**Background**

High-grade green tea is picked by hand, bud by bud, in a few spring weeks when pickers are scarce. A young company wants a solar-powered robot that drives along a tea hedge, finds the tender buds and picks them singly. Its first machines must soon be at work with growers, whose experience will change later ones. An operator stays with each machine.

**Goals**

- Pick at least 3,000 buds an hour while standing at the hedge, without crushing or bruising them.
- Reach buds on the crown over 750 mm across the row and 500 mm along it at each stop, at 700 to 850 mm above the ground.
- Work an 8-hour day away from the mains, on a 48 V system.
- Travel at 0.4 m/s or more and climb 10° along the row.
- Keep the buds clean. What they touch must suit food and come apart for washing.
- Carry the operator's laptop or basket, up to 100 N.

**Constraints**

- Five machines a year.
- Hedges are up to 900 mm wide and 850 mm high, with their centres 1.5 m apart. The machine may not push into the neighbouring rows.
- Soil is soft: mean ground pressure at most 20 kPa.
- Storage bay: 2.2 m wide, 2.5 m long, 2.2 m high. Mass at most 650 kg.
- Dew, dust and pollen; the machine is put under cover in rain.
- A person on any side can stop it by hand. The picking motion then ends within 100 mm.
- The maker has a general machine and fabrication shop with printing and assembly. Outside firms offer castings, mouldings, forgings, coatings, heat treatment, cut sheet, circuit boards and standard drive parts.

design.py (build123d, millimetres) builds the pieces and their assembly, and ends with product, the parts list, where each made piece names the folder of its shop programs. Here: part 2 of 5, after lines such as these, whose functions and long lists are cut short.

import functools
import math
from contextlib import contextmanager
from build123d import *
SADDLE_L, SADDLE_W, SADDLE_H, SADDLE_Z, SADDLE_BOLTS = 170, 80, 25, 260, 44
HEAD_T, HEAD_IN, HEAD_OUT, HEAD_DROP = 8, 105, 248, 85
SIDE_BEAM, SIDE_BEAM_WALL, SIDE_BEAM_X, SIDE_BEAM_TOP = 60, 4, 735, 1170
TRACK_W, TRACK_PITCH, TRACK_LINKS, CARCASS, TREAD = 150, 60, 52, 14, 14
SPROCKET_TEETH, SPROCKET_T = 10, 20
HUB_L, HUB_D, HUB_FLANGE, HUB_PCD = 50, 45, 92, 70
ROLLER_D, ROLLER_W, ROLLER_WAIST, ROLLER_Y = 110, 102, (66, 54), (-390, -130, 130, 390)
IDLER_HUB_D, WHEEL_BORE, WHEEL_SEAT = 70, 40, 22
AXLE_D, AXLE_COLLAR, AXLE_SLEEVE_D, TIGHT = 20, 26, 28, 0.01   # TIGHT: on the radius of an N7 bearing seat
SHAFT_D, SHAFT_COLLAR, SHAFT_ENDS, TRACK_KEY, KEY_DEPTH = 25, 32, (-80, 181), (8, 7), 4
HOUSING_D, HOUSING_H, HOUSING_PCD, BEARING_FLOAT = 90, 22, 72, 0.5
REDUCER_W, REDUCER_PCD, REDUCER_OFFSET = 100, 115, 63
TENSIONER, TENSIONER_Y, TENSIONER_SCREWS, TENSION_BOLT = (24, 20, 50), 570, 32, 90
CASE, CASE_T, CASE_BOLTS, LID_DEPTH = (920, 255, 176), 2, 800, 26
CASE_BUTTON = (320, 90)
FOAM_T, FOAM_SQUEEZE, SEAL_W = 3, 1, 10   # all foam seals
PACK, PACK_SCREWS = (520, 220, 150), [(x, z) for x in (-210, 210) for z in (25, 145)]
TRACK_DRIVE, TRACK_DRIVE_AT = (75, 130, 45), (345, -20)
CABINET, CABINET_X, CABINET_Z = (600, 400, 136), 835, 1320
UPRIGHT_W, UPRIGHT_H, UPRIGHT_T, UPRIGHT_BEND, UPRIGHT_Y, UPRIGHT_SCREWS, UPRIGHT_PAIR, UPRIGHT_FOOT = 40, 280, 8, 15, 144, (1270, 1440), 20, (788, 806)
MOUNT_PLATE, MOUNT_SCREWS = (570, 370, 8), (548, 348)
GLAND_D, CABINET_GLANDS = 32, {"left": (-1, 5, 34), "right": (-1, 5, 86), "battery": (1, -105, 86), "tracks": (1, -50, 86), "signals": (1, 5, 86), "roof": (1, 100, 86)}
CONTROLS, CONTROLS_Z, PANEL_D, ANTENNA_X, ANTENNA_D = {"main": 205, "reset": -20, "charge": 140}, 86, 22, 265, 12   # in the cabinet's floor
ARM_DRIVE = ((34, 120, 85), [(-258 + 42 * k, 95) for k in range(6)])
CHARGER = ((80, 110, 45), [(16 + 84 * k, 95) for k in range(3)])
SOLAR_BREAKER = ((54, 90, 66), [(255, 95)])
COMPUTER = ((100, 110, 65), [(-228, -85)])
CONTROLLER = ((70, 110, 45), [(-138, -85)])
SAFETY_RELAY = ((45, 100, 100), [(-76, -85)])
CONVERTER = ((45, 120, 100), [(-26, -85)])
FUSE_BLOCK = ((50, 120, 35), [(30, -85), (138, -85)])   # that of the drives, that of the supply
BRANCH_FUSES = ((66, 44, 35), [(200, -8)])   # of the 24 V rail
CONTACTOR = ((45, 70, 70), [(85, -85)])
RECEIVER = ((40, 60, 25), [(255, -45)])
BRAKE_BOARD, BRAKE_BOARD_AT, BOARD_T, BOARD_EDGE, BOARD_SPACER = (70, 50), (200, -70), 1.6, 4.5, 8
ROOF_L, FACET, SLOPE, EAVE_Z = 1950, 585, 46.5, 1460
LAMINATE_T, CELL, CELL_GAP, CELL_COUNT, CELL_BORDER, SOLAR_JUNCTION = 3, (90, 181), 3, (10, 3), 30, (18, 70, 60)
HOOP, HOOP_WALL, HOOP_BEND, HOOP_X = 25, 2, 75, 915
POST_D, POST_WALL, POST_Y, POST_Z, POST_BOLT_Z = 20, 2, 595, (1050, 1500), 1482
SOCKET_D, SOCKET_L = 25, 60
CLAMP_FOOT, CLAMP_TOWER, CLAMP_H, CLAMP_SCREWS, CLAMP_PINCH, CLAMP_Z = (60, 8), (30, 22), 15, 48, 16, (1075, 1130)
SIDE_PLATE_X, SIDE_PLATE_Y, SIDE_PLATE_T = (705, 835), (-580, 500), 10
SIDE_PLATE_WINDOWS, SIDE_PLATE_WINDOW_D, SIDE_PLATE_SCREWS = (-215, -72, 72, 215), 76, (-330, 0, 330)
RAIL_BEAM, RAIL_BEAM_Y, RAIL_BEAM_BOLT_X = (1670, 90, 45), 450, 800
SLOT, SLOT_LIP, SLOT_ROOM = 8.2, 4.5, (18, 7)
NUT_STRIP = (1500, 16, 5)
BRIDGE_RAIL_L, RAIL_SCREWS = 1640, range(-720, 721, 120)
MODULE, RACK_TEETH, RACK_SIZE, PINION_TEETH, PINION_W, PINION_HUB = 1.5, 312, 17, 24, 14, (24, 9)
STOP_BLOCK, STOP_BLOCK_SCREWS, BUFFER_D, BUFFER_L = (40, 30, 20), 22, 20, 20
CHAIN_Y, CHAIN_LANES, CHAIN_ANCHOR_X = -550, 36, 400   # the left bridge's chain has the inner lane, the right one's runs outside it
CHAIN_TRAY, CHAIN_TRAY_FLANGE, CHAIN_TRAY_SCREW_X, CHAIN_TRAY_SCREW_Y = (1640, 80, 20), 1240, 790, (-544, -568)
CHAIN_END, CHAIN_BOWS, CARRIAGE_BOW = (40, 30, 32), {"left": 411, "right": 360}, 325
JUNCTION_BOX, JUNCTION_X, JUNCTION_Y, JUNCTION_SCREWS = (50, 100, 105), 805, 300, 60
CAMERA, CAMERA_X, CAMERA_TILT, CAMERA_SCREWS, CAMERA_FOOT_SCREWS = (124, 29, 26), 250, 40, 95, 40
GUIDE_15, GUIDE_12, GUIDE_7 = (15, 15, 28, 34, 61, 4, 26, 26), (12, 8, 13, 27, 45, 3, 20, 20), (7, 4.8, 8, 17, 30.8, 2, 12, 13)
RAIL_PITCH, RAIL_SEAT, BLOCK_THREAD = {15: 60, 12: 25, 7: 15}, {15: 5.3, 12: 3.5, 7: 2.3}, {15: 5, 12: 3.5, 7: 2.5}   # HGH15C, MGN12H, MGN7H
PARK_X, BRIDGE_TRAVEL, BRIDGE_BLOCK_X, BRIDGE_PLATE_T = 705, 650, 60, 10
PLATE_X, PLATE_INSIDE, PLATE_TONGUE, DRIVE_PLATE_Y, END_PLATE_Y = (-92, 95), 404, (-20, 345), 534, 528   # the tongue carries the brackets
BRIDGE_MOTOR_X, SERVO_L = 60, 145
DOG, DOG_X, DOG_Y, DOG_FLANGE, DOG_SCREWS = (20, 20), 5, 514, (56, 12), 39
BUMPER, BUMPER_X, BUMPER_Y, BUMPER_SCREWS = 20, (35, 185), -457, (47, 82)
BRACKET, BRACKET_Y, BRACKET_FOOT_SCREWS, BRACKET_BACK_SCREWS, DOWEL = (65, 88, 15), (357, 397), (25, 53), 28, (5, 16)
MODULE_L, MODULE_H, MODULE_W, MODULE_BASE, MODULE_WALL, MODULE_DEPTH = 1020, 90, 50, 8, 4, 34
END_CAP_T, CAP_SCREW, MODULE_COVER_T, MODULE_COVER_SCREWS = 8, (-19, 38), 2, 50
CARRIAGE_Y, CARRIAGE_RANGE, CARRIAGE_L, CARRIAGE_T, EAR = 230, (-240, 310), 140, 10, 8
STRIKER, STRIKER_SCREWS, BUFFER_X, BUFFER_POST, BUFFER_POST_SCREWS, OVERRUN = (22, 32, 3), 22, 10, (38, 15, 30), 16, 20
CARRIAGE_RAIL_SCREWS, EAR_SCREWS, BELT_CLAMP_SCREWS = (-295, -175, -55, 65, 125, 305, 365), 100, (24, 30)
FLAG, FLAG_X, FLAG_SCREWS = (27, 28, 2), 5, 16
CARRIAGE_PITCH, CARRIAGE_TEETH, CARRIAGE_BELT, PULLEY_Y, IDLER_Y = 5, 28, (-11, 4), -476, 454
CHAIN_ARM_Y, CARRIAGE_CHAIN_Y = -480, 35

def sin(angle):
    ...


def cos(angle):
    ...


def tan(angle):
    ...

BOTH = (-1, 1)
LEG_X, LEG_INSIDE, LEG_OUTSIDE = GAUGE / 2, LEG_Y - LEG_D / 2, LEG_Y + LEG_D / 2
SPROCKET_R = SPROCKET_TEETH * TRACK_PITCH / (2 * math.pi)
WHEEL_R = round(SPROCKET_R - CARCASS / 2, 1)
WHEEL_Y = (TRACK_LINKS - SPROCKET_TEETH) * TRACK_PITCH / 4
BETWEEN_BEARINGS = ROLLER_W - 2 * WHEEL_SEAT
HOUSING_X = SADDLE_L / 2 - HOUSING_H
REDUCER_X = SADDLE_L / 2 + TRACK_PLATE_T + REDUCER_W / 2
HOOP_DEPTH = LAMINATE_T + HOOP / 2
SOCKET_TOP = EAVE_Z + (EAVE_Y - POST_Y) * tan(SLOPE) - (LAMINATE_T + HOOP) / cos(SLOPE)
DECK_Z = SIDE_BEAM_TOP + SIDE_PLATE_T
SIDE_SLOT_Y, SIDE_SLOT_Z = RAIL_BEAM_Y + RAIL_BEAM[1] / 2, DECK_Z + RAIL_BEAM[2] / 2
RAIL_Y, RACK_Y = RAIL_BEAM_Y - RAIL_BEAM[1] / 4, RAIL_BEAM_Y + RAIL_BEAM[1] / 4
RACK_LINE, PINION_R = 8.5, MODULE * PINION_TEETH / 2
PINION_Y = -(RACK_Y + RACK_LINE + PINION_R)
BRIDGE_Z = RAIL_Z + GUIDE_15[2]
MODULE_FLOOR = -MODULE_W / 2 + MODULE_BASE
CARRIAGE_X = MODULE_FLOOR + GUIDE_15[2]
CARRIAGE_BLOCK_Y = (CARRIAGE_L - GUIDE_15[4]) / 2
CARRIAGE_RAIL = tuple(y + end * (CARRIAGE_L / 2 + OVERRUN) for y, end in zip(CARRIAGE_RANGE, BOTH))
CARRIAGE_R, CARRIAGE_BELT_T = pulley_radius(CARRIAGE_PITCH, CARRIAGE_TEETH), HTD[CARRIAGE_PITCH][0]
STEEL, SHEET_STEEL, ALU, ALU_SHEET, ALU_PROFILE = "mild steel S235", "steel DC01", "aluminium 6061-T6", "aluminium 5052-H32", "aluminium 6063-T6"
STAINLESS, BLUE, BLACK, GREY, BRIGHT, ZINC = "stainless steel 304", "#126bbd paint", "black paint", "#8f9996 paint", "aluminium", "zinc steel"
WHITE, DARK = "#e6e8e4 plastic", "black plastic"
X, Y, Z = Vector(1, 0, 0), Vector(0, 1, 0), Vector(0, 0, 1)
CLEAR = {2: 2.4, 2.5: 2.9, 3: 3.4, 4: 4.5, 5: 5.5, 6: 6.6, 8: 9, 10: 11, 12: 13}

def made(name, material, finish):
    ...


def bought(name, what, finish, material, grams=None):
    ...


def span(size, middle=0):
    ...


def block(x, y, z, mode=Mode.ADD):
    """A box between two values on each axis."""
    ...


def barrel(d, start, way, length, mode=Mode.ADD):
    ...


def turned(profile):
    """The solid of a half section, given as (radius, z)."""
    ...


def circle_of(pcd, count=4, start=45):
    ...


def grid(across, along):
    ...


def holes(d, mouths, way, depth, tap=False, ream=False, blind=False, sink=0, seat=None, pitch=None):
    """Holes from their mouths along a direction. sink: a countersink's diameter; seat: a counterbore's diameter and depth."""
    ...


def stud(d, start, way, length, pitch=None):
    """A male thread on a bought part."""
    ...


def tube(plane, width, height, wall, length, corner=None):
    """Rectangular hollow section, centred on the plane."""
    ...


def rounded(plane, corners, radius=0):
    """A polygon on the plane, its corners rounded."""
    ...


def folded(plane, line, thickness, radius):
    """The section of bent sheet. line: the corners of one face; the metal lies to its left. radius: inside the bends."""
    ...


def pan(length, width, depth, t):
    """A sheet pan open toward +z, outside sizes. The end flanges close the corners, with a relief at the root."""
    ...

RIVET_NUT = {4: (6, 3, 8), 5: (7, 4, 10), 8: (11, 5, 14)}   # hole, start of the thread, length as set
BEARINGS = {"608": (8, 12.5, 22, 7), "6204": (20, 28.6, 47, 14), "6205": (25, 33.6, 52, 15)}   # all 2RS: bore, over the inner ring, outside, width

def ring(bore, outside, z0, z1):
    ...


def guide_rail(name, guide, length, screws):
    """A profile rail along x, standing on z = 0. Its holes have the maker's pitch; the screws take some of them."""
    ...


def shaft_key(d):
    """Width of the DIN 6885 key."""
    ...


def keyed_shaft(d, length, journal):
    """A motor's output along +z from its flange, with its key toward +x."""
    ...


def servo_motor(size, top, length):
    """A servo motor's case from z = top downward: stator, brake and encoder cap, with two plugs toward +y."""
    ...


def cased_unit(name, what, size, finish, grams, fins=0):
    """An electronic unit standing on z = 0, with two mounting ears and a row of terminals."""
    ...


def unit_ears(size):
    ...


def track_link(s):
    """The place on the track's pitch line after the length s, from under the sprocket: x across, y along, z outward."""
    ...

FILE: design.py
@bought("Rubber track", f"rubber track {TRACK_W} x {TRACK_PITCH} x {TRACK_LINKS}, steel cord", "black rubber", "rubber NR")
def make_rubber_track():
    windows = [track_link(k * TRACK_PITCH) for k in range(TRACK_LINKS)]
    bars = [track_link((k + 0.5) * TRACK_PITCH) for k in range(TRACK_LINKS)]
    with BuildPart() as part:
        with BuildSketch(Plane.YZ):
            SlotCenterToCenter(2 * WHEEL_Y, 2 * (WHEEL_R + CARCASS))
            SlotCenterToCenter(2 * WHEEL_Y, 2 * WHEEL_R, mode=Mode.SUBTRACT)
        extrude(amount=TRACK_W / 2, both=True)
        with Locations([bar * Pos(0, 0, WHEEL_R + CARCASS + TREAD / 2 - 1 - SPROCKET_R) for bar in bars]):
            Box(TRACK_W - 6, 22, TREAD + 2)
        with Locations([bar * Pos(side * 19, 0, -CARCASS) for bar in bars for side in BOTH]):
            Box(12, 22, 18)
        with Locations(windows):
            Box(SPROCKET_T + 4, 34, CARCASS + 6, mode=Mode.SUBTRACT)
    return part.part


HUB_SCREWS = circle_of(HUB_PCD, 5, 36)


@made("Sprocket", "steel C45", BLACK)
def make_sprocket():
    with BuildPart() as part:
        with BuildSketch():
            Circle(WHEEL_R)
            with PolarLocations(0, SPROCKET_TEETH):
                Polygon((WHEEL_R - 6, -15), (WHEEL_R + CARCASS - 1, -6), (WHEEL_R + CARCASS - 1, 6), (WHEEL_R - 6, 15), align=None)
            fillet(vertices(), 3)
            Circle(HUB_D / 2 + 0.15, mode=Mode.SUBTRACT)
            with PolarLocations(62, len(HUB_SCREWS)):
                Circle(11, mode=Mode.SUBTRACT)
        extrude(amount=SPROCKET_T / 2, both=True)
        holes(CLEAR[10], [(x, y, SPROCKET_T / 2) for x, y in HUB_SCREWS], -Z, SPROCKET_T)
    return part.part


SPROCKET_HUB = [(SHAFT_D / 2 + 0.5, -HUB_L / 2), (HUB_D / 2 - 1, -HUB_L / 2), (HUB_D / 2, 1 - HUB_L / 2), (HUB_D / 2, SPROCKET_T / 2), (HUB_FLANGE / 2, SPROCKET_T / 2),
                (HUB_FLANGE / 2, HUB_L / 2 - 1), (HUB_FLANGE / 2 - 1, HUB_L / 2), (SHAFT_D / 2 + 0.5, HUB_L / 2), (SHAFT_D / 2, HUB_L / 2 - 0.5), (SHAFT_D / 2, 0.5 - HUB_L / 2)]


@made("Sprocket hub", "steel C45", "blackened steel")
def make_sprocket_hub():
    """Long enough for a key that bears the reducer's peak torque; a worn sprocket unscrews from it."""
    with BuildPart() as part:
        add(turned(SPROCKET_HUB))
        block((0, SHAFT_D / 2 + 3.3), span(TRACK_KEY[0]), span(HUB_L), Mode.SUBTRACT)
        holes(10, [(x, y, HUB_L / 2) for x, y in HUB_SCREWS], -Z, (HUB_L - SPROCKET_T) / 2, tap=True)
    return part.part


SHAFT_KEYS = ((0, 45), (REDUCER_X, 50))   # middle and length
KEYSEAT_W = TRACK_KEY[0] - 0.03     # 8 P9: the keys are driven in, as the tracks reverse
JOURNAL = (SHAFT_D + TIGHT) / 2     # 25 k5, for the 6205 bearings
SHAFT_PROFILE = [(0, SHAFT_ENDS[0]), (SHAFT_D / 2 - 1, SHAFT_ENDS[0]), (JOURNAL, SHAFT_ENDS[0] + 1), (JOURNAL, HUB_L / 2), (SHAFT_COLLAR / 2, HUB_L / 2),
                 (SHAFT_COLLAR / 2, HOUSING_X), (JOURNAL, HOUSING_X), (JOURNAL, SHAFT_ENDS[1] - 1), (SHAFT_D / 2 - 1, SHAFT_ENDS[1]), (0, SHAFT_ENDS[1])]


@made("Sprocket shaft", "steel C45", "blackened steel")
def make_sprocket_shaft():
    with BuildPart() as part:
        add(turned(SHAFT_PROFILE))
        with BuildSketch(Plane.YZ.offset(SHAFT_D / 2 - KEY_DEPTH)):
            for middle, length in SHAFT_KEYS:
                with Locations((0, middle)):
                    SlotOverall(length, KEYSEAT_W, rotation=90)
        extrude(amount=5, mode=Mode.SUBTRACT)
    return part.part


def sleeve(bore, outside, length, edge=0.5):
    a, b = bore / 2, outside / 2
    return [(a, 0), (b - edge, 0), (b, edge), (b, length - edge), (b - edge, length), (a, length)]


SHAFT_SLEEVE = sleeve(SHAFT_D + 0.1, SHAFT_COLLAR, HOUSING_X - HUB_L / 2)
AXLE_SLEEVE = sleeve(AXLE_D + 0.1, AXLE_SLEEVE_D, (SADDLE_L - BETWEEN_BEARINGS) / 2 - BEARINGS["6204"][3], 0.8)


@made("Shaft sleeve", STEEL, ZINC)
def make_shaft_sleeve():
    return turned(SHAFT_SLEEVE)


@made("Axle sleeve", STAINLESS, "stainless steel")
def make_axle_sleeve():
    return turned(AXLE_SLEEVE)


HOUSING_PROFILE = [(26.5, 0), (HOUSING_D / 2 - 1, 0), (HOUSING_D / 2, 1), (HOUSING_D / 2, HOUSING_H - 1), (HOUSING_D / 2 - 1, HOUSING_H), (22, HOUSING_H),
                   (22, 15 + BEARING_FLOAT), (26 + TIGHT, 15 + BEARING_FLOAT), (26 + TIGHT, 0.5)]


@made("Bearing housing", STEEL, ZINC)
def make_bearing_housing():
    """Seat of a 6205 bearing, 52 H7. The outer ring slides in it and floats off the shoulder, so the saddles' length can't load the balls."""
    with BuildPart() as part:
        add(turned(HOUSING_PROFILE))
        holes(8, [(x, y, HOUSING_H) for x, y in circle_of(HOUSING_PCD, start=0)], -Z, HOUSING_H, tap=True)
    return part.part


def wheel_profile(outside):
    """A wheel with a seat for a 6204 bearing and its seal, 47 N7, at each end; outside: the half from the middle to the end."""
    half = [*outside, (24, ROLLER_W / 2), (23.5 - TIGHT, ROLLER_W / 2 - 0.5), (23.5 - TIGHT, BETWEEN_BEARINGS / 2), (WHEEL_BORE / 2, BETWEEN_BEARINGS / 2)]
    return half + [(r, -z) for r, z in half[::-1]]


ROLLER_PROFILE = wheel_profile([(ROLLER_WAIST[0] / 2, ROLLER_WAIST[1] / 2), (ROLLER_D / 2, ROLLER_WAIST[1] / 2), (ROLLER_D / 2, ROLLER_W / 2 - 2), (ROLLER_D / 2 - 2, ROLLER_W / 2)])
HUB_PROFILE = wheel_profile([(IDLER_HUB_D / 2, ROLLER_W / 2 - 1), (IDLER_HUB_D / 2 - 1, ROLLER_W / 2)])
AXLE_HALF = [(AXLE_COLLAR / 2, BETWEEN_BEARINGS / 2), (AXLE_D / 2, BETWEEN_BEARINGS / 2), (AXLE_D / 2, SADDLE_L / 2 - 1), (AXLE_D / 2 - 1, SADDLE_L / 2), (0, SADDLE_L / 2)]
AXLE_PROFILE = AXLE_HALF + [(r, -z) for r, z in AXLE_HALF[::-1]]


@made("Track roller", "steel C45", BLACK)
def make_track_roller():
    return turned(ROLLER_PROFILE)


@made("Idler hub", STEEL, BLACK)
def make_idler_hub():
    return turned(HUB_PROFILE)


@made("Idler disc", STEEL, BLACK)
def make_idler_disc():
    with BuildPart() as part:
        with BuildSketch():
            Circle(WHEEL_R)
            Circle(IDLER_HUB_D / 2 + 0.15, mode=Mode.SUBTRACT)
            with PolarLocations(62, 6):
                Circle(11, mode=Mode.SUBTRACT)
        extrude(amount=SPROCKET_T / 2, both=True)
    return part.part


@made("Wheel axle", "steel C45", "blackened steel")
def make_wheel_axle():
    with BuildPart() as part:
        add(turned(AXLE_PROFILE))
        for side in BOTH:
            holes(10, [(0, 0, side * SADDLE_L / 2)], Z * -side, 22, tap=True, blind=True)
    return part.part


@made("Tension block", STEEL, ZINC)
def make_tension_block():
    """x = 0 lies on the track plate."""
    with BuildPart() as part:
        block((0, -TENSIONER[0]), span(TENSIONER[1]), span(TENSIONER[2]))
        holes(10, [(-TENSIONER[0] / 2, TENSIONER[1] / 2, 0)], -Y, TENSIONER[1], tap=True)
        holes(6, [(0, 0, z) for z in span(TENSIONER_SCREWS)], -X, 12, tap=True, blind=True)
    return part.part


TRACK_GEARMOTOR = "brushless servo 48 V 750 W with encoder and spring brake on hypoid reducer 60:1"


@bought("Track reducer", TRACK_GEARMOTOR, "#9aa0a6 paint", "aluminium", 5400)
def make_track_reducer():
    """The output's axis is x."""
    face = REDUCER_W / 2
    with BuildPart() as part:
        barrel(REDUCER_PCD + 20, (-face, 0, 0), X, REDUCER_W)
        block(span(76), (20, REDUCER_OFFSET + 38), (-50, 65))
        block(span(80), span(80, REDUCER_OFFSET), (60, 75))
        for side in BOTH:
            barrel(92, (side * face, 0, 0), X * -side, 12, Mode.SUBTRACT)
            holes(8, [(side * face, y, z) for y, z in circle_of(REDUCER_PCD)], X * -side, 14, tap=True)
        barrel(40.1, (-face, 0, 0), X, REDUCER_W, Mode.SUBTRACT)
        barrel(50.1, (-20.05, 0, 0), X, 40.1, Mode.SUBTRACT)
    return part.part


@bought("Track motor", TRACK_GEARMOTOR, BLACK, "steel", 3700)
def make_track_motor():
    with BuildPart() as part:
        servo_motor(80, 0, 175)
    return part.part


@bought("Reducer output", TRACK_GEARMOTOR, "steel", "steel")
def make_reducer_output():
    with BuildPart() as part:
        add([ring(SHAFT_D, 40, -40, 40), ring(SHAFT_D, 50, -20, 20)])
        block((0, SHAFT_D / 2 + 3.3), span(TRACK_KEY[0]), span(80), Mode.SUBTRACT)
    return part.part


# ---------------------------------------------------------------- battery cases and cabinet (pans open toward their own +z)

LID_GAP, LID_SCREW = 1.5, 16        # the gap clears the rivet nuts' heads, two coats and the scatter of the folds


def lid_screws(size):
    return [(side, y) for side in BOTH for y in span(size[1] - 80)]


def case(size):
    """Seam sealer closes the corners and their reliefs after coating; it isn't drawn"""
    pan(*size, CASE_T)
    for side, y in lid_screws(size):
        holes(RIVET_NUT[4][0], [(side * size[0] / 2, y, size[2] + 2 * CASE_T - LID_SCREW)], X * -side, CASE_T)


def lid_seal(name, size):
    """Stuck into the lid; the case's rim presses a third of the way into it."""
    @bought(name, f"self-adhesive EPDM foam strip {SEAL_W} x {FOAM_T}", "black rubber", "foam")
    def make():
        with BuildPart() as part:
            block(span(size[0] - 1), span(size[1] - 1), (0, FOAM_T))
            block(span(size[0] - 1 - 2 * SEAL_W), span(size[1] - 1 - 2 * SEAL_W), (0, FOAM_T), Mode.SUBTRACT)
        return part.part
    return make


def case_lid(size):
    length, width = (s + 2 * (CASE_T + LID_GAP) for s in size[:2])
    pan(length, width, LID_DEPTH, CASE_T)
    for side, y in lid_screws(size):
        holes(CLEAR[4], [(side * length / 2, y, LID_SCREW)], X * -side, CASE_T)


CASE_MIDDLE = CASE[2] / 2 + CASE_T


@made("Battery case", SHEET_STEEL, BLUE)
def make_battery_case():
    with BuildPart() as part:
        case(CASE)
        holes(CLEAR[8], [(x, -CASE[1] / 2, CASE_MIDDLE) for x in span(CASE_BOLTS)], Y, CASE_T)
        holes(CLEAR[6], [(x, -CASE[1] / 2, z) for x, z in PACK_SCREWS], Y, CASE_T)
        holes(CLEAR[4], [(TRACK_DRIVE_AT[0], TRACK_DRIVE_AT[1] + y, CASE_T) for y in unit_ears(TRACK_DRIVE)], -Z, CASE_T)
        holes(PANEL_D + 0.4, [(*CASE_BUTTON, 0)], Z, CASE_T)
        for side in BOTH:
            holes(GLAND_D + 0.4, [(side * CASE[0] / 2, 0, CASE_MIDDLE)], X * -side, CASE_T)
    return part.part


@made("Battery lid", SHEET_STEEL, BLUE)
def make_battery_lid():
    with BuildPart() as part:
        case_lid(CASE)
        holes(PANEL_D + 0.4, [(-CASE_BUTTON[0], CASE_BUTTON[1], 0)], Z, CASE_T)
    return part.part


@bought("Battery pack", "LiFePO4 pack 48 V 50 Ah with BMS, thermistor and 60 A fuse", "#2a2d31 plastic", "ABS", 24000)
def make_battery_pack():
    """In the case's coordinates."""
    floor = CASE_T - CASE[1] / 2
    with BuildPart() as part:
        block(span(PACK[0]), (floor, floor + PACK[1]), span(PACK[2], 85))
        fillet(part.edges().filter_by(Axis.Y), 6)
        block((0, -PACK[0] / 2 - 18), span(36, 50), span(40, CASE_MIDDLE))  # keyed power socket
        holes(6, [(x, floor, z) for x, z in PACK_SCREWS], Y, 12, tap=True)
    return part.part


CABINET_SCREWS = [(x, z - CABINET_Z) for y in span(2 * UPRIGHT_Y) for x in span(UPRIGHT_PAIR, y) for z in UPRIGHT_SCREWS]


@made("Cabinet", SHEET_STEEL, GREY)
def make_cabinet():
    with BuildPart() as part:
        case(CABINET)
        holes(CLEAR[6], [(x, y, 0) for x, y in CABINET_SCREWS], Z, CASE_T)
        holes(CLEAR[5], [(x, y, 0) for x, y in grid(*MOUNT_SCREWS)], Z, CASE_T)
        for side, y, z in CABINET_GLANDS.values():
            holes(GLAND_D + 0.4, [(side * CABINET[0] / 2, y, z)], X * -side, CASE_T)
        holes(ANTENNA_D + 0.4, [(ANTENNA_X, -CABINET[1] / 2, CONTROLS_Z)], Y, CASE_T)
        holes(PANEL_D + 0.4, [(x, -CABINET[1] / 2, CONTROLS_Z) for x in CONTROLS.values()], Y, CASE_T)
    return part.part


MAIN_SWITCH_L, CONTROL_L = 40, 34   # how far they reach into the cabinet


@bought("Main switch", "two-pole battery isolator switch 48 V 150 A with key, 22 mm mounting", DARK, "PA6", 180)
def make_main_switch():
    """Fitted from inside; z = 0 lies on the wall."""
    with BuildPart() as part:
        barrel(48, (0, 0, 0), -Z, MAIN_SWITCH_L)
        stud(PANEL_D, (0, 0, 0), Z, 12, 1.5)
        block(span(18), span(7), (12, 32))
    return part.part


def panel_part(name, what, finish, height):
    @bought(name, what, finish, "PA6")
    def make():
        with BuildPart() as part:
            add(turned([(0, 0), (14, 0), (14, height - 3), (11, height - 3), (11, height), (0, height)]))
            stud(PANEL_D, (0, 0, 0), -Z, 14, 1.5)
            block(span(14), span(14), (-14, -CONTROL_L))
        return part.part
    return make


make_reset_button = panel_part("Reset button", "push button 22 mm, one make contact 24 V", "#1f5fa8 plastic", 10)
make_charging_socket = panel_part("Charging socket", "keyed panel socket 22 mm with cap, 58 V 15 A", DARK, 16)


@bought("Antenna", "rod antenna 2.4 GHz, 100 long, M12 mounting, with coaxial lead", DARK, "ABS", 30)
def make_antenna():
    """Hangs under the steel cabinet, which would shield the receiver"""
    with BuildPart() as part:
        add(turned([(0, 0), (10, 0), (10, 12), (5, 22), (4, 98), (2, 100), (0, 100)]))
        stud(ANTENNA_D, (0, 0, 0), -Z, 12, 1.5)
    return part.part


@made("Cabinet door", SHEET_STEEL, GREY)
def make_cabinet_door():
    with BuildPart() as part:
        case_lid(CABINET)
    return part.part


make_track_drive = cased_unit("Track drive", "servo drive 48 V, 25 A, 60 A peak, CAN, quick stop, safe torque off, brake output", TRACK_DRIVE, BLACK, 550, 6)
CABINET_UNITS = [
    (cased_unit("Arm drive", "servo drive 48 V, 12 A, 36 A peak, CAN, quick stop, safe torque off", ARM_DRIVE[0], BLACK, 380, 3), ARM_DRIVE[1]),
    (cased_unit("Solar charger", "MPPT boost charger 48 V 5 A", CHARGER[0], "#1f5fa8 paint", 450, 6), CHARGER[1]),
    (cased_unit("Solar breaker", "three-pole DC breaker 60 V 10 A", SOLAR_BREAKER[0], "light grey plastic", 330), SOLAR_BREAKER[1]),
    (cased_unit("Vision computer", "fanless GPU computer 24 V 40 W", COMPUTER[0], "dark grey paint", 900, 9), COMPUTER[1]),
    (cased_unit("Motion controller", "motion controller 24 V 5 W, CAN, 24 inputs, 8 outputs 24 V, 8 PWM outputs 5 V", CONTROLLER[0], "light grey plastic", 300), CONTROLLER[1]),
    (cased_unit("Converter", "DC converter 48 V to 24 V 15 A", CONVERTER[0], BRIGHT, 650, 4), CONVERTER[1]),
    (cased_unit("Safety relay", "two-channel safety relay 24 V with manual reset, three instant and two delayed contacts 8 A", SAFETY_RELAY[0], "#f2c414 plastic", 350), SAFETY_RELAY[1]),
    (cased_unit("Contactor", "DC contactor 48 V 150 A, coil 24 V 4 W", CONTACTOR[0], DARK, 400), CONTACTOR[1]),
    (cased_unit("Fuse block", "fuse block 58 V 150 A, 2 x 4 ways on two buses that a link can join, with minus bars", FUSE_BLOCK[0], DARK, 250), FUSE_BLOCK[1]),
    (cased_unit("Branch fuse block", "fuse block 32 V 30 A, 8 ways for mini blade fuses, with minus bar", BRANCH_FUSES[0], DARK, 90), BRANCH_FUSES[1]),
    (cased_unit("Receiver", "radio receiver with stop contact and tilt sensor 24 V 1 W", RECEIVER[0], DARK, 70), RECEIVER[1]),
]


def board_holes(size):
    return grid(size[0] - 2 * BOARD_EDGE, size[1] - 2 * BOARD_EDGE)


def board(size):
    with BuildPart() as part:
        block(span(size[0]), span(size[1]), (0, BOARD_T))
        holes(3.2, [(x, y, BOARD_T) for x, y in board_holes(size)], -Z, BOARD_T)
    return part.part


@made("Brake board", "FR4", "green plastic")
def make_brake_board():
    return board(BRAKE_BOARD)


@bought("Board spacer", "nylon spacer 6 x 3.2 x 8", WHITE, "PA6")
def make_board_spacer():
    return ring(3.2, 6, 0, BOARD_SPACER)


@made("Mounting plate", ALU, BRIGHT)
def make_mounting_plate():
    """Carries the electronics and leads their heat to the cabinet's wall."""
    t = MOUNT_PLATE[2]
    with BuildPart() as part:
        with BuildSketch():
            RectangleRounded(*MOUNT_PLATE[:2], 6)
        extrude(amount=t)
        holes(6, [(x, y, t) for x, y in CABINET_SCREWS], -Z, t, tap=True)
        holes(5, [(x, y, t) for x, y in grid(*MOUNT_SCREWS)], -Z, t, tap=True)
        holes(4, [(x, y + ear, t) for unit, places in CABINET_UNITS for x, y in places for ear in unit_ears(unit.size)], -Z, t, tap=True)
        holes(3, [(x + BRAKE_BOARD_AT[0], y + BRAKE_BOARD_AT[1], t) for x, y in board_holes(BRAKE_BOARD)], -Z, t, tap=True)
    return part.part


@made("Cabinet upright", STAINLESS, "stainless steel")
def make_cabinet_upright():
    """x = 0 is the cabinet's back, z = 0 the side plate."""
    with BuildPart() as part:
        extrude(folded(Plane.XZ, [(UPRIGHT_FOOT[0] - CABINET_X - 10, 0), (0, 0), (0, UPRIGHT_H)], UPRIGHT_T, UPRIGHT_BEND), amount=UPRIGHT_W / 2, both=True)
        holes(CLEAR[6], [(x - CABINET_X, 0, UPRIGHT_T) for x in UPRIGHT_FOOT], -Z, UPRIGHT_T)
        holes(CLEAR[6], [(0, y, z - DECK_Z) for y in span(UPRIGHT_PAIR) for z in UPRIGHT_SCREWS], -X, UPRIGHT_T)
    return part.part


# ---------------------------------------------------------------- roof

HOOP_TOP = FACET / 2 - HOOP_DEPTH * tan(SLOPE / 2)   # half of the level run, to the corner of the centre line
HOOP_LEG = FACET - HOOP_DEPTH * tan(SLOPE / 2) - 5
HOOP_END = Vector(0, HOOP_TOP + HOOP_LEG * cos(SLOPE), -HOOP_LEG * sin(SLOPE))


@made("Hoop", STEEL, BLACK)
def make_hoop():
    start = Vector(0, -HOOP_END.Y, HOOP_END.Z)
    with BuildPart() as part:
        with BuildLine():
            FilletPolyline(start, (0, -HOOP_TOP, 0), (0, HOOP_TOP, 0), HOOP_END, radius=HOOP_BEND)
        with BuildSketch(Plane(start, x_dir=X, z_dir=(0, cos(SLOPE), sin(SLOPE)))):
            RectangleRounded(HOOP, HOOP, HOOP_WALL + 1)
            RectangleRounded(HOOP - 2 * HOOP_WALL, HOOP - 2 * HOOP_WALL, 1, mode=Mode.SUBTRACT)
        sweep()
    return part.part


@made("Purlin", STEEL, BLACK)
def make_purlin():
    with BuildPart() as part:
        tube(Plane.YZ, HOOP, HOOP, HOOP_WALL, HOOP_X - HOOP, HOOP_WALL + 1)
        holes(4, [(0, 0, -HOOP / 2)], Z, HOOP_WALL)  # vent
    return part.part


@made("Post socket", STEEL, BLACK)
def make_post_socket():
    """Its mitre passes through the origin and falls toward +y."""
    with BuildPart() as part:
        add(ring(SOCKET_D - 4, SOCKET_D, -SOCKET_L, SOCKET_D))
        split(bisect_by=Plane.XY.rotated((-SLOPE, 0, 0)), keep=Keep.BOTTOM)
        holes(CLEAR[6], [(SOCKET_D / 2, 0, POST_BOLT_Z - SOCKET_TOP)], -X, SOCKET_D)
    return part.part


@made("Roof post", STAINLESS, "stainless steel")
def make_roof_post():
    with BuildPart() as part:
        add(ring(POST_D - 2 * POST_WALL, POST_D, 0, POST_Z[1] - POST_Z[0]))
        holes(CLEAR[6], [(POST_D / 2, 0, POST_BOLT_Z - POST_Z[0])], -X, POST_D)
    return part.part


CLAMP_BACK = LEG_INSIDE - HEAD_T - POST_Y


def post_clamp_outline():
    foot, tower = CLAMP_FOOT[0] / 2, CLAMP_TOWER[0] / 2
    half = [(foot, CLAMP_BACK), (foot, CLAMP_BACK - CLAMP_FOOT[1]), (tower, CLAMP_BACK - CLAMP_FOOT[1]), (tower, -CLAMP_TOWER[1])]
    with BuildSketch() as outline:
        Polygon(*(half + [(-x, y) for x, y in half[::-1]])[::-1], align=None)
        fillet(outline.vertices().filter_by(lambda v: abs(v.X) < foot - 1), 3.5)
    return outline.sketch


@made("Post clamp", ALU, BRIGHT)
def make_post_clamp():
    """A slit collar round the z axis, its foot toward +y; the screw across the slit squeezes the post."""
    with BuildPart() as part:
        extrude(post_clamp_outline(), amount=CLAMP_H / 2, both=True)
        block(span(2), (0, -CLAMP_TOWER[1]), span(CLAMP_H), Mode.SUBTRACT)
        holes(POST_D, [(0, 0, CLAMP_H / 2)], -Z, CLAMP_H, ream=True)
        holes(CLEAR[6], [(x, CLAMP_BACK, 0) for x in span(CLAMP_SCREWS)], -Y, CLAMP_FOOT[1])
        holes(CLEAR[5], [(CLAMP_TOWER[0] / 2, -CLAMP_PINCH, 0)], -X, CLAMP_TOWER[0] / 2 - 1)
        holes(5, [(-CLAMP_TOWER[0] / 2, -CLAMP_PINCH, 0)], X, CLAMP_TOWER[0] / 2 - 1, tap=True)
    return part.part


LAMINATE = "semi-flexible solar laminate 100 W 18 V with junction box"
LAMINATE_L = ROOF_L / 2 - 1


@bought("Solar laminate", LAMINATE, "#eceef0 plastic", "PET", 2100)
def make_solar_laminate():
    """x = 0 is the roof's middle seam, z = 0 the outer face."""
    with BuildPart() as part:
        block((1, 1 + LAMINATE_L), span(FACET - 3), (-LAMINATE_T, 0))
    return part.part


@bought("Solar cells", LAMINATE, "#7f818c plastic", "glass")
def make_solar_cells():
    along, across = (size + CELL_GAP for size in CELL)
    middle = CELL_BORDER + CELL_COUNT[0] * along / 2
    with BuildPart() as part:
        with BuildSketch():
            with Locations((middle, 0)):
                with GridLocations(along, across, *CELL_COUNT):
                    Rectangle(*CELL)
                with GridLocations(0, across, 1, CELL_COUNT[1]):
                    Rectangle((CELL_COUNT[0] - 1) * along, 4)  # string ribbons
            with Locations((CELL_BORDER + along / 2, 0)):
                Rectangle(4, (CELL_COUNT[1] - 1) * across)
        extrude(amount=0.6)
    return part.part


@bought("Solar junction", LAMINATE, DARK, "PC")
def make_solar_junction():
    with BuildPart() as part:
        with BuildSketch():
            with Locations((CELL_BORDER / 2, SOLAR_JUNCTION[2])):
                RectangleRounded(*SOLAR_JUNCTION[:2], 4)
        extrude(amount=12)
    return part.part


# ---------------------------------------------------------------- fixed gantry

SIDE_PLATE_MIDDLE = sum(SIDE_PLATE_X) / 2
RAIL_BEAM_BOLTS = [side * y for side in BOTH for y in (RAIL_Y, RACK_Y)]
JUNCTION_HOLES = [y for side in BOTH for y in span(JUNCTION_SCREWS, side * JUNCTION_Y)]


@made("Side plate", ALU, BRIGHT)
def make_side_plate():
    """x runs inward from the plate's middle."""
    middle, t = SIDE_PLATE_MIDDLE, SIDE_PLATE_T
    with BuildPart() as part:
        with BuildSketch():
            with Locations((0, sum(SIDE_PLATE_Y) / 2)):
                RectangleRounded(SIDE_PLATE_X[1] - SIDE_PLATE_X[0], SIDE_PLATE_Y[1] - SIDE_PLATE_Y[0], 5)
            with Locations([(10, y) for y in SIDE_PLATE_WINDOWS]):
                Circle(SIDE_PLATE_WINDOW_D / 2, mode=Mode.SUBTRACT)
        extrude(amount=t / 2, both=True)
        holes(CLEAR[8], [(middle - SIDE_BEAM_X, y, t / 2) for y in SIDE_PLATE_SCREWS] + [(middle - RAIL_BEAM_BOLT_X, y, t / 2) for y in RAIL_BEAM_BOLTS], -Z, t)
        holes(CLEAR[5], [(middle - JUNCTION_X, y, t / 2) for y in JUNCTION_HOLES], -Z, t)
        holes(6, [(middle - x, y, t / 2) for x in UPRIGHT_FOOT for y in span(2 * UPRIGHT_Y)], -Z, t, tap=True)
        holes(5, [(middle - CHAIN_TRAY_SCREW_X, y, t / 2) for y in CHAIN_TRAY_SCREW_Y], -Z, t, tap=True)
    return part.part


def rail_beam_section():
    """45 x 90 slotted profile: two slots 8 in each wide face, one in each narrow face, three voids."""
    _, width, height = RAIL_BEAM
    slots = [Pos(y, side * height / 2) * Rot(0, 0, 90 - 90 * side) for y in span(width / 2) for side in BOTH] + [Pos(side * width / 2, 0) * Rot(0, 0, -90 * side) for side in BOTH]
    with BuildSketch() as section:
        RectangleRounded(width, height, 3)
        with Locations([slot * Pos(0, -SLOT_LIP / 2) for slot in slots]):
            Rectangle(SLOT, SLOT_LIP + 1, mode=Mode.SUBTRACT)
        with Locations([slot * Pos(0, -SLOT_LIP - SLOT_ROOM[1] / 2) for slot in slots]):
            RectangleRounded(*SLOT_ROOM, 0.8, mode=Mode.SUBTRACT)
        RectangleRounded(20, height - 7, 2, mode=Mode.SUBTRACT)
        with GridLocations(width / 2 - 1, 0, 2, 1):
            RectangleRounded(17, 15, 2, mode=Mode.SUBTRACT)
    return section.sketch


@made("Rail beam", ALU_PROFILE, BRIGHT)
def make_rail_beam():
    with BuildPart() as part:
        extrude(Plane.YZ * rail_beam_section(), amount=RAIL_BEAM[0] / 2, both=True)
    return part.part

@made("Nut strip", STEEL, ZINC)
def make_nut_strip():
    with BuildPart() as part:
        block(span(NUT_STRIP[0]), span(NUT_STRIP[1]), (0, -NUT_STRIP[2]))
        holes(4, [(x, 0, 0) for x in RAIL_SCREWS], -Z, NUT_STRIP[2], tap=True)
    return part.part


make_bridge_rail = guide_rail("Bridge rail", GUIDE_15, BRIDGE_RAIL_L, RAIL_SCREWS)
RACK_PITCH, BACKLASH = math.pi * MODULE, 0.12
RACK_SEAT = RACK_SIZE - GUIDE_15[1] + RAIL_SEAT[15]


@bought("Rack", "steel gear rack, module 1.5, 17 x 17, drilled", "blackened steel", "steel")
def make_rack():
    """Teeth toward -y, a gap at x = 0; y = 0 is the line of its screws."""
    half, tip, root = RACK_TEETH * RACK_PITCH / 2, -RACK_LINE - MODULE, -RACK_LINE + 1.25 * MODULE
    flanks = [(RACK_PITCH / 4 - 1.25 * MODULE * tan(20), root), (RACK_PITCH / 4 + MODULE * tan(20), tip)]
    tooth = flanks + [(RACK_PITCH - x, y) for x, y in flanks[::-1]]
    teeth = [(k * RACK_PITCH - half + x, y) for k in range(RACK_TEETH) for x, y in tooth]
    with BuildPart() as part:
        extrude(rounded(Plane.XY, [(-half, root), *teeth, (half, root), (half, tip + RACK_SIZE), (-half, tip + RACK_SIZE)]), amount=RACK_SIZE)
        holes(CLEAR[4], [(x, 0, RACK_SIZE) for x in RAIL_SCREWS], -Z, RACK_SIZE, seat=(7.5, RACK_SEAT))
    return part.part


@made("Stop block", STEEL, ZINC)
def make_stop_block():
    """Stands on the outer slot of a rail beam, at z = 0, in the way of the bridges' buffers"""
    length, reach, height = STOP_BLOCK
    with BuildPart() as part:
        block(span(length), span(height), (0, reach))
        holes(CLEAR[6], [(x, 0, reach) for x in span(STOP_BLOCK_SCREWS)], -Z, reach, sink=13.44)
    return part.part


CHAIN_END_SCREWS = span(14)
CHAIN_LANE = {"left": CHAIN_Y, "right": CHAIN_Y - CHAIN_LANES}


@made("Chain tray", ALU_SHEET, "#9a9288 paint")
def make_chain_tray():
    """Two lanes wide; at its ends the outer one is cut back, to clear the bolts of the cross beam."""
    length, width, height = CHAIN_TRAY
    outer, inner = span(width, CHAIN_Y - CHAIN_LANES / 2)
    with BuildPart() as part:
        extrude(folded(Plane.YZ, [(outer, height), (outer, 0), (inner, 0), (inner, height)], 2, 2), amount=length / 2, both=True)
        for side in BOTH:
            block((side * CHAIN_TRAY_FLANGE / 2, side * length / 2), (outer, SIDE_PLATE_Y[0]), (0, height), Mode.SUBTRACT)
        holes(CLEAR[5], [(x, y, 2) for x in span(2 * CHAIN_TRAY_SCREW_X) for y in CHAIN_TRAY_SCREW_Y], -Z, 2)
        holes(CLEAR[4], [(side * CHAIN_ANCHOR_X + x, y, 2) for side, y in zip(BOTH, CHAIN_LANE.values()) for x in CHAIN_END_SCREWS], -Z, 2)
    return part.part


@bought("Junction box", "sealed terminal box 100 x 105 x 50 with membrane entries, USB couplers and terminals 48 V 150 A", "#a9aca6 plastic", "ABS", 260)
def make_junction_box():
    """Hangs from z = 0."""
    depth, width, height = JUNCTION_BOX
    with BuildPart() as part:
        block(span(depth), span(width), (0, -height))
        fillet(part.edges().filter_by(Axis.X), 6)
        with BuildSketch(Plane.YZ.offset(10 - depth / 2)):   # the lid's seam
            with Locations((0, -height / 2)):
                Rectangle(width, height)
                RectangleRounded(width - 2, height - 2, 5, mode=Mode.SUBTRACT)
        extrude(amount=-1, mode=Mode.SUBTRACT)
        holes(5, [(0, y, 0) for y in span(JUNCTION_SCREWS)], -Z, 10, tap=True)
    return part.part


CAMERA_FOLD, CAMERA_WAY = Vector(0, 50, 0), Vector(0, cos(CAMERA_TILT), -sin(CAMERA_TILT))
CAMERA_VIEW = CAMERA_WAY.cross(X)
CAMERA_BACK = CAMERA_FOLD + CAMERA_WAY * 30


@made("Camera bracket", ALU_SHEET, BRIGHT)
def make_camera_bracket():
    """Hangs from z = 0; y = 0 is the beam's slot."""
    tip = CAMERA_FOLD + CAMERA_WAY * 45
    with BuildPart() as part:
        extrude(folded(Plane.YZ, [(tip.Y, tip.Z), (CAMERA_FOLD.Y, 0), (-12, 0)], 3, 4), amount=CAMERA_SCREWS / 2 + 9, both=True)
        holes(CLEAR[5], [(x, 0, 0) for x in span(CAMERA_FOOT_SCREWS)], -Z, 3)
        holes(CLEAR[4], [CAMERA_BACK + X * x for x in span(CAMERA_SCREWS)], CAMERA_VIEW, 3)
    return part.part


@bought("Stereo camera", "stereo depth camera, base 95, USB 5 V 3.5 W", "dark grey paint", "aluminium", 120)
def make_stereo_camera():
    """Looks along +z."""
    with BuildPart() as part:
        with BuildSketch():
            SlotOverall(*CAMERA[:2])
        extrude(amount=CAMERA[2])
        for x in (-47.5, -15, 15, 47.5):
            barrel(11, (x, 0, CAMERA[2]), -Z, 1.5, Mode.SUBTRACT)
        holes(4, [(x, 0, 0) for x in span(CAMERA_SCREWS)], Z, 7, tap=True)
    return part.part


# ---------------------------------------------------------------- bridges

BLOCK_HOLES = [(x + dx, dy) for x in span(2 * BRIDGE_BLOCK_X) for dx, dy in grid(GUIDE_15[7], GUIDE_15[6])]
GEARHEAD_PCD, SERVO_PCD, LIFT_PCD = 52, 70, 34
SERVO_PILOT, IDLER_SLOT = 50.1, (20, 8.4)   # pilot of a 60 mm servo flange; the slot tensions the belt


DOWEL_X = sum(BRACKET_FOOT_SCREWS) / 2
BRACKET_PLACES = [end * y for end in BOTH for y in BRACKET_Y]


def bridge_plate(outside, end):
    """Cut back beside its tongue, where the carriage runs into its buffer."""
    (x0, x1), (tongue_x, tongue_y), t = PLATE_X, PLATE_TONGUE, BRIDGE_PLATE_T
    corners = [(x0, tongue_y), (tongue_x, tongue_y), (tongue_x, PLATE_INSIDE), (x1, PLATE_INSIDE), (x1, outside), (x0, outside)]
    extrude(rounded(Plane.XY, [(x, end * y) for x, y in corners], 4), amount=t / 2, both=True)
    holes(CLEAR[4], [(x, end * RAIL_Y + y, t / 2) for x, y in BLOCK_HOLES], -Z, t)
    holes(CLEAR[5], [(-MODULE_W / 2 - x, end * y, t / 2) for x in BRACKET_FOOT_SCREWS for y in BRACKET_Y], -Z, t)
    holes(DOWEL[0], [(-MODULE_W / 2 - DOWEL_X, end * y, t / 2) for y in BRACKET_Y], -Z, t, ream=True)
    holes(6, [(x, end * DOG_Y, t / 2) for x in span(DOG_SCREWS, DOG_X)], -Z, t, tap=True)


@made("Drive plate", ALU, BRIGHT)
def make_drive_plate():
    t = BRIDGE_PLATE_T
    with BuildPart() as part:
        bridge_plate(DRIVE_PLATE_Y, -1)
        holes(40.2, [(BRIDGE_MOTOR_X, PINION_Y, t / 2)], -Z, t)  # pilot of a 60 mm gearhead
        holes(CLEAR[5], [(BRIDGE_MOTOR_X + x, PINION_Y + y, t / 2) for x, y in circle_of(GEARHEAD_PCD)], -Z, t)
        holes(6, [(x, BUMPER_Y, t / 2) for x in BUMPER_SCREWS], -Z, t, tap=True)
    return part.part


@made("End plate", ALU, BRIGHT)
def make_end_plate():
    with BuildPart() as part:
        bridge_plate(END_PLATE_Y, 1)
    return part.part


@made("Bridge dog", ALU, BRIGHT)
def make_bridge_dog():
    """Hangs from z = 0 under each end of a bridge, with a buffer on either face, so that a stop doesn't rack the bridge"""
    (width, t), (length, height), axis = DOG, DOG_FLANGE, SIDE_SLOT_Z - BRIDGE_Z
    half = [(length / 2, 0), (length / 2, -height), (width / 2, -height), (width / 2, axis - BUFFER_D / 2)]
    with BuildPart() as part:
        with BuildSketch(Plane.XZ) as outline:
            Polygon(*(half + [(-x, z) for x, z in half[::-1]])[::-1], align=None)
            fillet(outline.vertices().filter_by(lambda v: abs(v.X) < width and v.Y == -height), 4.2)
        extrude(amount=t / 2, both=True)
        holes(CLEAR[6], [(x, 0, 0) for x in span(DOG_SCREWS)], -Z, height)
        holes(6, [(width / 2, 0, axis)], -X, width, tap=True)
    return part.part


@made("Bumper bar", ALU, BRIGHT)
def make_bumper_bar():
    """Holds out the buffer on which the two bridges meet, 34 mm before their heads could"""
    with BuildPart() as part:
        block(BUMPER_X, span(BUMPER), span(BUMPER))
        holes(CLEAR[6], [(x, 0, BUMPER / 2) for x in BUMPER_SCREWS], -Z, BUMPER)
        holes(6, [(BUMPER_X[1], 0, 0)], -X, 10, tap=True, blind=True)
    return part.part


@made("Module bracket", ALU, BRIGHT)
def make_module_bracket():
    """Stands on z = 0, with its back at x = 0. A dowelled pair at each end keeps the bridge square, which is driven at one end only."""
    reach, height, t = BRACKET
    with BuildPart() as part:
        extrude(rounded(Plane.XZ, [(0, 0), (0, height), (-16, height), (-reach, 18), (-reach, 0)], 2), amount=t / 2, both=True)
        extrude(rounded(Plane.XZ, [(-17, 18), (-17, 66), (-50, 18)], 4), amount=t, both=True, mode=Mode.SUBTRACT)
        holes(5, [(-x, 0, 0) for x in BRACKET_FOOT_SCREWS], Z, 10, tap=True, blind=True)
        holes(DOWEL[0], [(-DOWEL_X, 0, 0)], Z, 18, ream=True)
        holes(5, [(0, 0, z) for z in span(2 * BRACKET_BACK_SCREWS, MODULE_H / 2)], -X, 10, tap=True, blind=True)
    return part.part


BRIDGE_GEARMOTOR = "servo 48 V 400 W with absolute encoder and power-off brake on planetary gearbox 3:1"


@bought("Bridge gearhead", BRIDGE_GEARMOTOR, BRIGHT, "steel", 850)
def make_bridge_gearhead():
    with BuildPart() as part:
        barrel(60, (0, 0, 0), -Z, 52)
        block(span(60), span(60), (-52, -74))
        barrel(40, (0, 0, 0), Z, 3)
        barrel(17.1, (0, 0, 3), -Z, 23.05, Mode.SUBTRACT)
        holes(5, [(x, y, 0) for x, y in circle_of(GEARHEAD_PCD)], -Z, 10, tap=True)
    return part.part


@bought("Bridge motor", BRIDGE_GEARMOTOR, BLACK, "steel", 1700)
def make_bridge_motor():
    with BuildPart() as part:
        servo_motor(60, -74, SERVO_L)
    return part.part


PINION_TOP = 13                     # below the gearhead's face


@bought("Bridge gear shaft", BRIDGE_GEARMOTOR, "steel", "steel")
def make_bridge_gear_shaft():
    return keyed_shaft(14, PINION_TOP + PINION_HUB[1] + PINION_W, 17)


PINION_BLANK = [(7, 0.6 - PINION_HUB[1]), (7.6, -PINION_HUB[1]), (PINION_HUB[0] / 2 - 0.5, -PINION_HUB[1]), (PINION_HUB[0] / 2, 0.5 - PINION_HUB[1]), (PINION_HUB[0] / 2, 0), (PINION_R + MODULE, 0), (PINION_R + MODULE, PINION_W), (7, PINION_W)]


def tooth_gap():
    """One involute gap of the pinion, about +x."""
    base = PINION_R * cos(20)

    def flank(r):
        pressure = math.acos(base / max(r, base))
        half = (math.pi * MODULE / 2 + BACKLASH) / (2 * PINION_R) + math.tan(pressure) - pressure - (tan(20) - math.radians(20))
        return r * math.cos(half), r * math.sin(half)
    side = [flank(base + (PINION_R + 1.2 * MODULE - base) * k / 4) for k in range(5)]
    root = flank(PINION_R - 1.25 * MODULE)
    with BuildSketch() as gap:
        with BuildLine():
            Spline(*side)
            Spline(*[(x, -y) for x, y in side])
            Polyline(side[0], root, (root[0], -root[1]), (side[0][0], -side[0][1]))
            Line(side[-1], (side[-1][0], -side[-1][1]))
        make_face()
    return gap.sketch


@made("Pinion", "steel C45", "blackened steel")
def make_pinion():
    with BuildPart() as part:
        add(turned(PINION_BLANK))
        gap = tooth_gap()
        with BuildSketch():
            with PolarLocations(0, PINION_TEETH, start_angle=180 / PINION_TEETH):
                add(gap)
        extrude(amount=PINION_W, mode=Mode.SUBTRACT)
        block((0, 7 + 2.3), span(shaft_key(14)), (-PINION_HUB[1], PINION_W), Mode.SUBTRACT)
        holes(4, [(-PINION_HUB[0] / 2, 0, -PINION_HUB[1] / 2)], X, 6, tap=True)
    return part.part


def module_section():
    """The channel that houses rail and belt, as (x, z); a boss in each corner takes the end cap's screws."""
    back, edge, top = -MODULE_W / 2, MODULE_DEPTH - MODULE_W / 2, MODULE_H / 2
    half = [(back, top), (edge, top), (edge, top - MODULE_WALL), (-14, top - MODULE_WALL), (-14, 34), (MODULE_FLOOR, 34)]
    return rounded(Plane.XY, half + [(x, -z) for x, z in half[::-1]], 0.8)


BUFFER_POST_Y = [y + end * (CARRIAGE_L / 2 + STRIKER[2] + BUFFER_L + BUFFER_POST[1] / 2) for y, end in zip(CARRIAGE_RANGE, BOTH)]
CARRIAGE_SWITCH = (3, CARRIAGE_RANGE[1] - 12)
CHAIN_ARM_SCREWS = (CHAIN_ARM_Y, CHAIN_ARM_Y + CHAIN_LANES)
TOP_WALL_X = -5


def idler_slot():
    with BuildSketch(Plane.YZ.offset(-MODULE_W / 2)) as slot:
        with Locations((IDLER_Y, 0)):
            SlotOverall(*IDLER_SLOT)
    return slot.sketch


@made("Module beam", ALU_PROFILE, BRIGHT)
def make_module_beam():
    back, top = -MODULE_W / 2, MODULE_H / 2
    with BuildPart() as part:
        extrude(Plane.XZ * module_section(), amount=MODULE_L / 2, both=True)
        with BuildSketch(Plane.YZ.offset(back)):
            with Locations((PULLEY_Y, 0)):
                Circle(SERVO_PILOT / 2)
        extrude(amount=MODULE_BASE, mode=Mode.SUBTRACT)
        extrude(idler_slot(), amount=MODULE_BASE, mode=Mode.SUBTRACT)
        holes(5, [(back, PULLEY_Y + y, z) for y, z in circle_of(SERVO_PCD)], X, MODULE_BASE, tap=True)
        holes(4, [(back, y, 0) for y in CARRIAGE_RAIL_SCREWS], X, MODULE_BASE, tap=True)
        holes(CLEAR[5], [(back, y, z) for y in BUFFER_POST_Y for z in span(BUFFER_POST_SCREWS)], X, MODULE_BASE)
        holes(CLEAR[5], [(back, y, z) for y in BRACKET_PLACES for z in span(2 * BRACKET_BACK_SCREWS)], X, MODULE_BASE)
        for side in BOTH:           # both walls are drilled alike, so that one beam serves either bridge
            holes(5, [(CAP_SCREW[0], side * MODULE_L / 2, z) for z in span(2 * CAP_SCREW[1])], Y * -side, 11, tap=True, blind=True)
            holes(4, [(TOP_WALL_X, y, side * top) for y in (*CHAIN_ARM_SCREWS, *(CARRIAGE_CHAIN_Y + y for y in CHAIN_END_SCREWS))], Z * -side, MODULE_WALL, tap=True)
            holes(3, [(*CARRIAGE_SWITCH, side * top)], Z * -side, MODULE_WALL, tap=True)
    return part.part


@made("Buffer post", ALU, BRIGHT)
def make_buffer_post():
    """Stands on the module's floor, at x = 0, between the runs of the belt"""
    height, t, width = BUFFER_POST
    with BuildPart() as part:
        block((0, height), span(t), span(width))
        holes(5, [(0, 0, z) for z in span(BUFFER_POST_SCREWS)], X, 12, tap=True, blind=True)
        holes(6, [(BUFFER_X - MODULE_FLOOR, t / 2, 0)], -Y, t, tap=True)
    return part.part


@made("End cap", ALU, BRIGHT)
def make_end_cap():
    front = MODULE_W / 2 - MODULE_COVER_T
    with BuildPart() as part:
        extrude(rounded(Plane.XZ, [(x, z * MODULE_H / 2) for x, z in ((-MODULE_W / 2, -1), (front, -1), (front, 1), (-MODULE_W / 2, 1))], 1), amount=END_CAP_T / 2, both=True)
        holes(CLEAR[5], [(CAP_SCREW[0], END_CAP_T / 2, z) for z in span(2 * CAP_SCREW[1])], -Y, END_CAP_T)
        holes(3, [(front, 0, z) for z in span(MODULE_COVER_SCREWS)], -X, 7, tap=True, blind=True)
    return part.part


@made("Module cover", ALU_SHEET, BRIGHT)
def make_module_cover():
    with BuildPart() as part:
        with BuildSketch(Plane.YZ):
            RectangleRounded(MODULE_L + 2 * END_CAP_T, MODULE_H - 4, 1)
        extrude(amount=MODULE_COVER_T / 2, both=True)
        holes(CLEAR[3], [(MODULE_COVER_T / 2, y, z) for y, z in grid(MODULE_L + END_CAP_T, MODULE_COVER_SCREWS)], -X, MODULE_COVER_T)
    return part.part


make_carriage_rail = guide_rail("Carriage rail", GUIDE_15, CARRIAGE_RAIL[1] - CARRIAGE_RAIL[0], [y - sum(CARRIAGE_RAIL) / 2 for y in CARRIAGE_RAIL_SCREWS])
CARRIAGE_SERVO = "servo 48 V 400 W with absolute encoder and power-off brake, 60 mm flange"


@bought("Carriage motor", CARRIAGE_SERVO, BLACK, "steel", 1650)
def make_carriage_motor():
    with BuildPart() as part:
        servo_motor(60, 0, SERVO_L)
        for x, y in circle_of(SERVO_PCD + 4):
            barrel(15, (x, y, -8), -Z, SERVO_L, Mode.SUBTRACT)
        block(span(60), span(60), (0, -8))
        barrel(50, (0, 0, 0), Z, 3)
        barrel(17.1, (0, 0, 3), -Z, 23.05, Mode.SUBTRACT)
        holes(CLEAR[5], [(x, y, 0) for x, y in circle_of(SERVO_PCD)], -Z, 8)
    return part.part


@bought("Carriage motor shaft", CARRIAGE_SERVO, "steel", "steel")
def make_carriage_motor_shaft():
    return keyed_shaft(14, 30, 17)


CARRIAGE_BELT_W, CARRIAGE_BELT_X = CARRIAGE_BELT[1] - CARRIAGE_BELT[0], sum(CARRIAGE_BELT) / 2


@bought("Carriage belt", "timing belt HTD 5M-2000-15", "black rubber", "rubber CR")
def make_carriage_belt():
    with BuildPart() as part:
        with BuildSketch(Plane.YZ):
            SlotCenterToCenter(IDLER_Y - PULLEY_Y, 2 * (CARRIAGE_R + CARRIAGE_BELT_T))
            SlotCenterToCenter(IDLER_Y - PULLEY_Y, 2 * CARRIAGE_R, mode=Mode.SUBTRACT)
        extrude(amount=CARRIAGE_BELT_W / 2, both=True)
    return part.part


IDLER_RIB, IDLER_FLANGE, IDLER_RIM = 4, 1.5, 4.5   # the belt runs on the tips of its teeth here, and stands 3.8 high
BELT_IDLER_HALF = [(CARRIAGE_R, 8), (CARRIAGE_R + IDLER_RIM, 8), (CARRIAGE_R + IDLER_RIM, 8 + IDLER_FLANGE), (11.5, 8 + IDLER_FLANGE), (11 - TIGHT / 2, 9), (11 - TIGHT / 2, IDLER_RIB / 2), (9, IDLER_RIB / 2)]
BELT_IDLER_PROFILE = BELT_IDLER_HALF + [(r, -z) for r, z in BELT_IDLER_HALF[::-1]]
IDLER_SPACERS = (IDLER_RIB, CARRIAGE_BELT_X - MODULE_FLOOR - IDLER_RIB / 2 - BEARINGS["608"][3])


@made("Belt idler", ALU, BRIGHT)
def make_belt_idler():
    """Two seats for 608 bearings, 22 M7, on either side of a rib."""
    return turned(BELT_IDLER_PROFILE)


def idler_spacer(length):
    return bought(f"Spacer 8x12x{length:g}", f"steel spacer 8.2 x 12 x {length:g}", ZINC, "steel")(lambda: ring(8.2, 12, 0, length))


CARRIAGE_HOLES = [(y + dy, dz) for y in span(2 * CARRIAGE_BLOCK_Y) for dy, dz in grid(GUIDE_15[7], GUIDE_15[6])]
EAR_HOLES = grid(EAR_SCREWS, MODULE_H + EAR)
CARRIAGE_SEAT, STRIKER_SCREW_X = 4.4, 4


@made("Carriage", ALU, BRIGHT)
def make_carriage():
    """Runs under the module's cover and reaches round it with two ears; z = 0 lies on the guide blocks."""
    height = CARRIAGE_T + EAR
    with BuildPart() as part:
        block(span(CARRIAGE_L), span(MODULE_H + 2 * EAR), (0, height))
        block(span(CARRIAGE_L), span(MODULE_H), (CARRIAGE_T, height), Mode.SUBTRACT)
        holes(CLEAR[4], [(x, y, CARRIAGE_T) for x, y in CARRIAGE_HOLES + grid(BELT_CLAMP_SCREWS[0], 2 * BELT_CLAMP_SCREWS[1])], -Z, CARRIAGE_T, seat=(8, CARRIAGE_SEAT))
        holes(4, [(x, y, height) for x, y in EAR_HOLES], -Z, 10, tap=True, blind=True)
        holes(3, [(x, -MODULE_H / 2 - EAR, FLAG_X) for x in span(FLAG_SCREWS)], Y, 7, tap=True, blind=True)
        for end in BOTH:
            holes(3, [(end * CARRIAGE_L / 2, y, STRIKER_SCREW_X) for y in span(STRIKER_SCREWS)], X * -end, 8, tap=True, blind=True)
    return part.part


@made("Striker", STAINLESS, "stainless steel")
def make_striker():
    """Meets the buffer in place of the guide block's end cap; x = 0 is the line of its screws"""
    height, width, t = STRIKER
    with BuildPart() as part:
        with BuildSketch():
            with Locations((BUFFER_X - CARRIAGE_X - STRIKER_SCREW_X, 0)):
                RectangleRounded(height, width, 2)
        extrude(amount=t)
        holes(CLEAR[3], [(0, y, t) for y in span(STRIKER_SCREWS)], -Z, t, sink=6.72)
    return part.part


@made("Home flag", SHEET_STEEL, ZINC)
def make_home_flag():
    """Passes 3 mm under the carriage's home switch; x = 0 is the line of its screws"""
    length, width, t = FLAG
    with BuildPart() as part:
        with BuildSketch():
            with Locations((7 - length / 2, 0)):
                RectangleRounded(length, width, 3)
        extrude(amount=t / 2, both=True)
        holes(CLEAR[3], [(0, y, t / 2) for y in span(FLAG_SCREWS)], -Z, t)
    return part.part


@made("Belt clamp", "PA12", DARK)
def make_belt_clamp():
    """The belt is pushed edgewise into a slot grooved to its teeth. x = 0 lies on the carriage; z from the pulleys' axes."""
    back, floor = CARRIAGE_BELT[0] - 2 - CARRIAGE_X, CARRIAGE_BELT[1] + 0.2 - CARRIAGE_X
    with BuildPart() as part:
        block((back, 0), span(40), (17.6, 36))
        block((back, floor), span(40), (CARRIAGE_R, CARRIAGE_R + CARRIAGE_BELT_T), Mode.SUBTRACT)
        for k in range(-3, 4):
            barrel(3, (back, k * CARRIAGE_PITCH, CARRIAGE_R - 0.6), X, floor - back, Mode.SUBTRACT)
        holes(5, [(0, y, BELT_CLAMP_SCREWS[1]) for y in span(BELT_CLAMP_SCREWS[0])], -X, 7.5)
    return part.part


@made("Chain arm", ALU_SHEET, BRIGHT)
def make_chain_arm():
    """Carries the moving end of the bridge's cable chain; set out by one hole, it reaches the outer lane."""
    places, pad = (*CHAIN_ARM_SCREWS, CHAIN_ARM_Y + 2 * CHAIN_LANES), CHAIN_END[1] / 2
    with BuildPart() as part:
        half = [(12, places[-1] + 10), (12, CHAIN_Y + pad + 7), (22, CHAIN_Y + pad), (22, CHAIN_Y - pad)]
        extrude(rounded(Plane.XY, half + [(-x, y) for x, y in half[::-1]], 3), amount=1.5, both=True)
        holes(CLEAR[4], [(0, y, 1.5) for y in places], -Z, 3)
        holes(CLEAR[4], [(x, CHAIN_Y, 1.5) for x in CHAIN_END_SCREWS], -Z, 3)
    return part.part
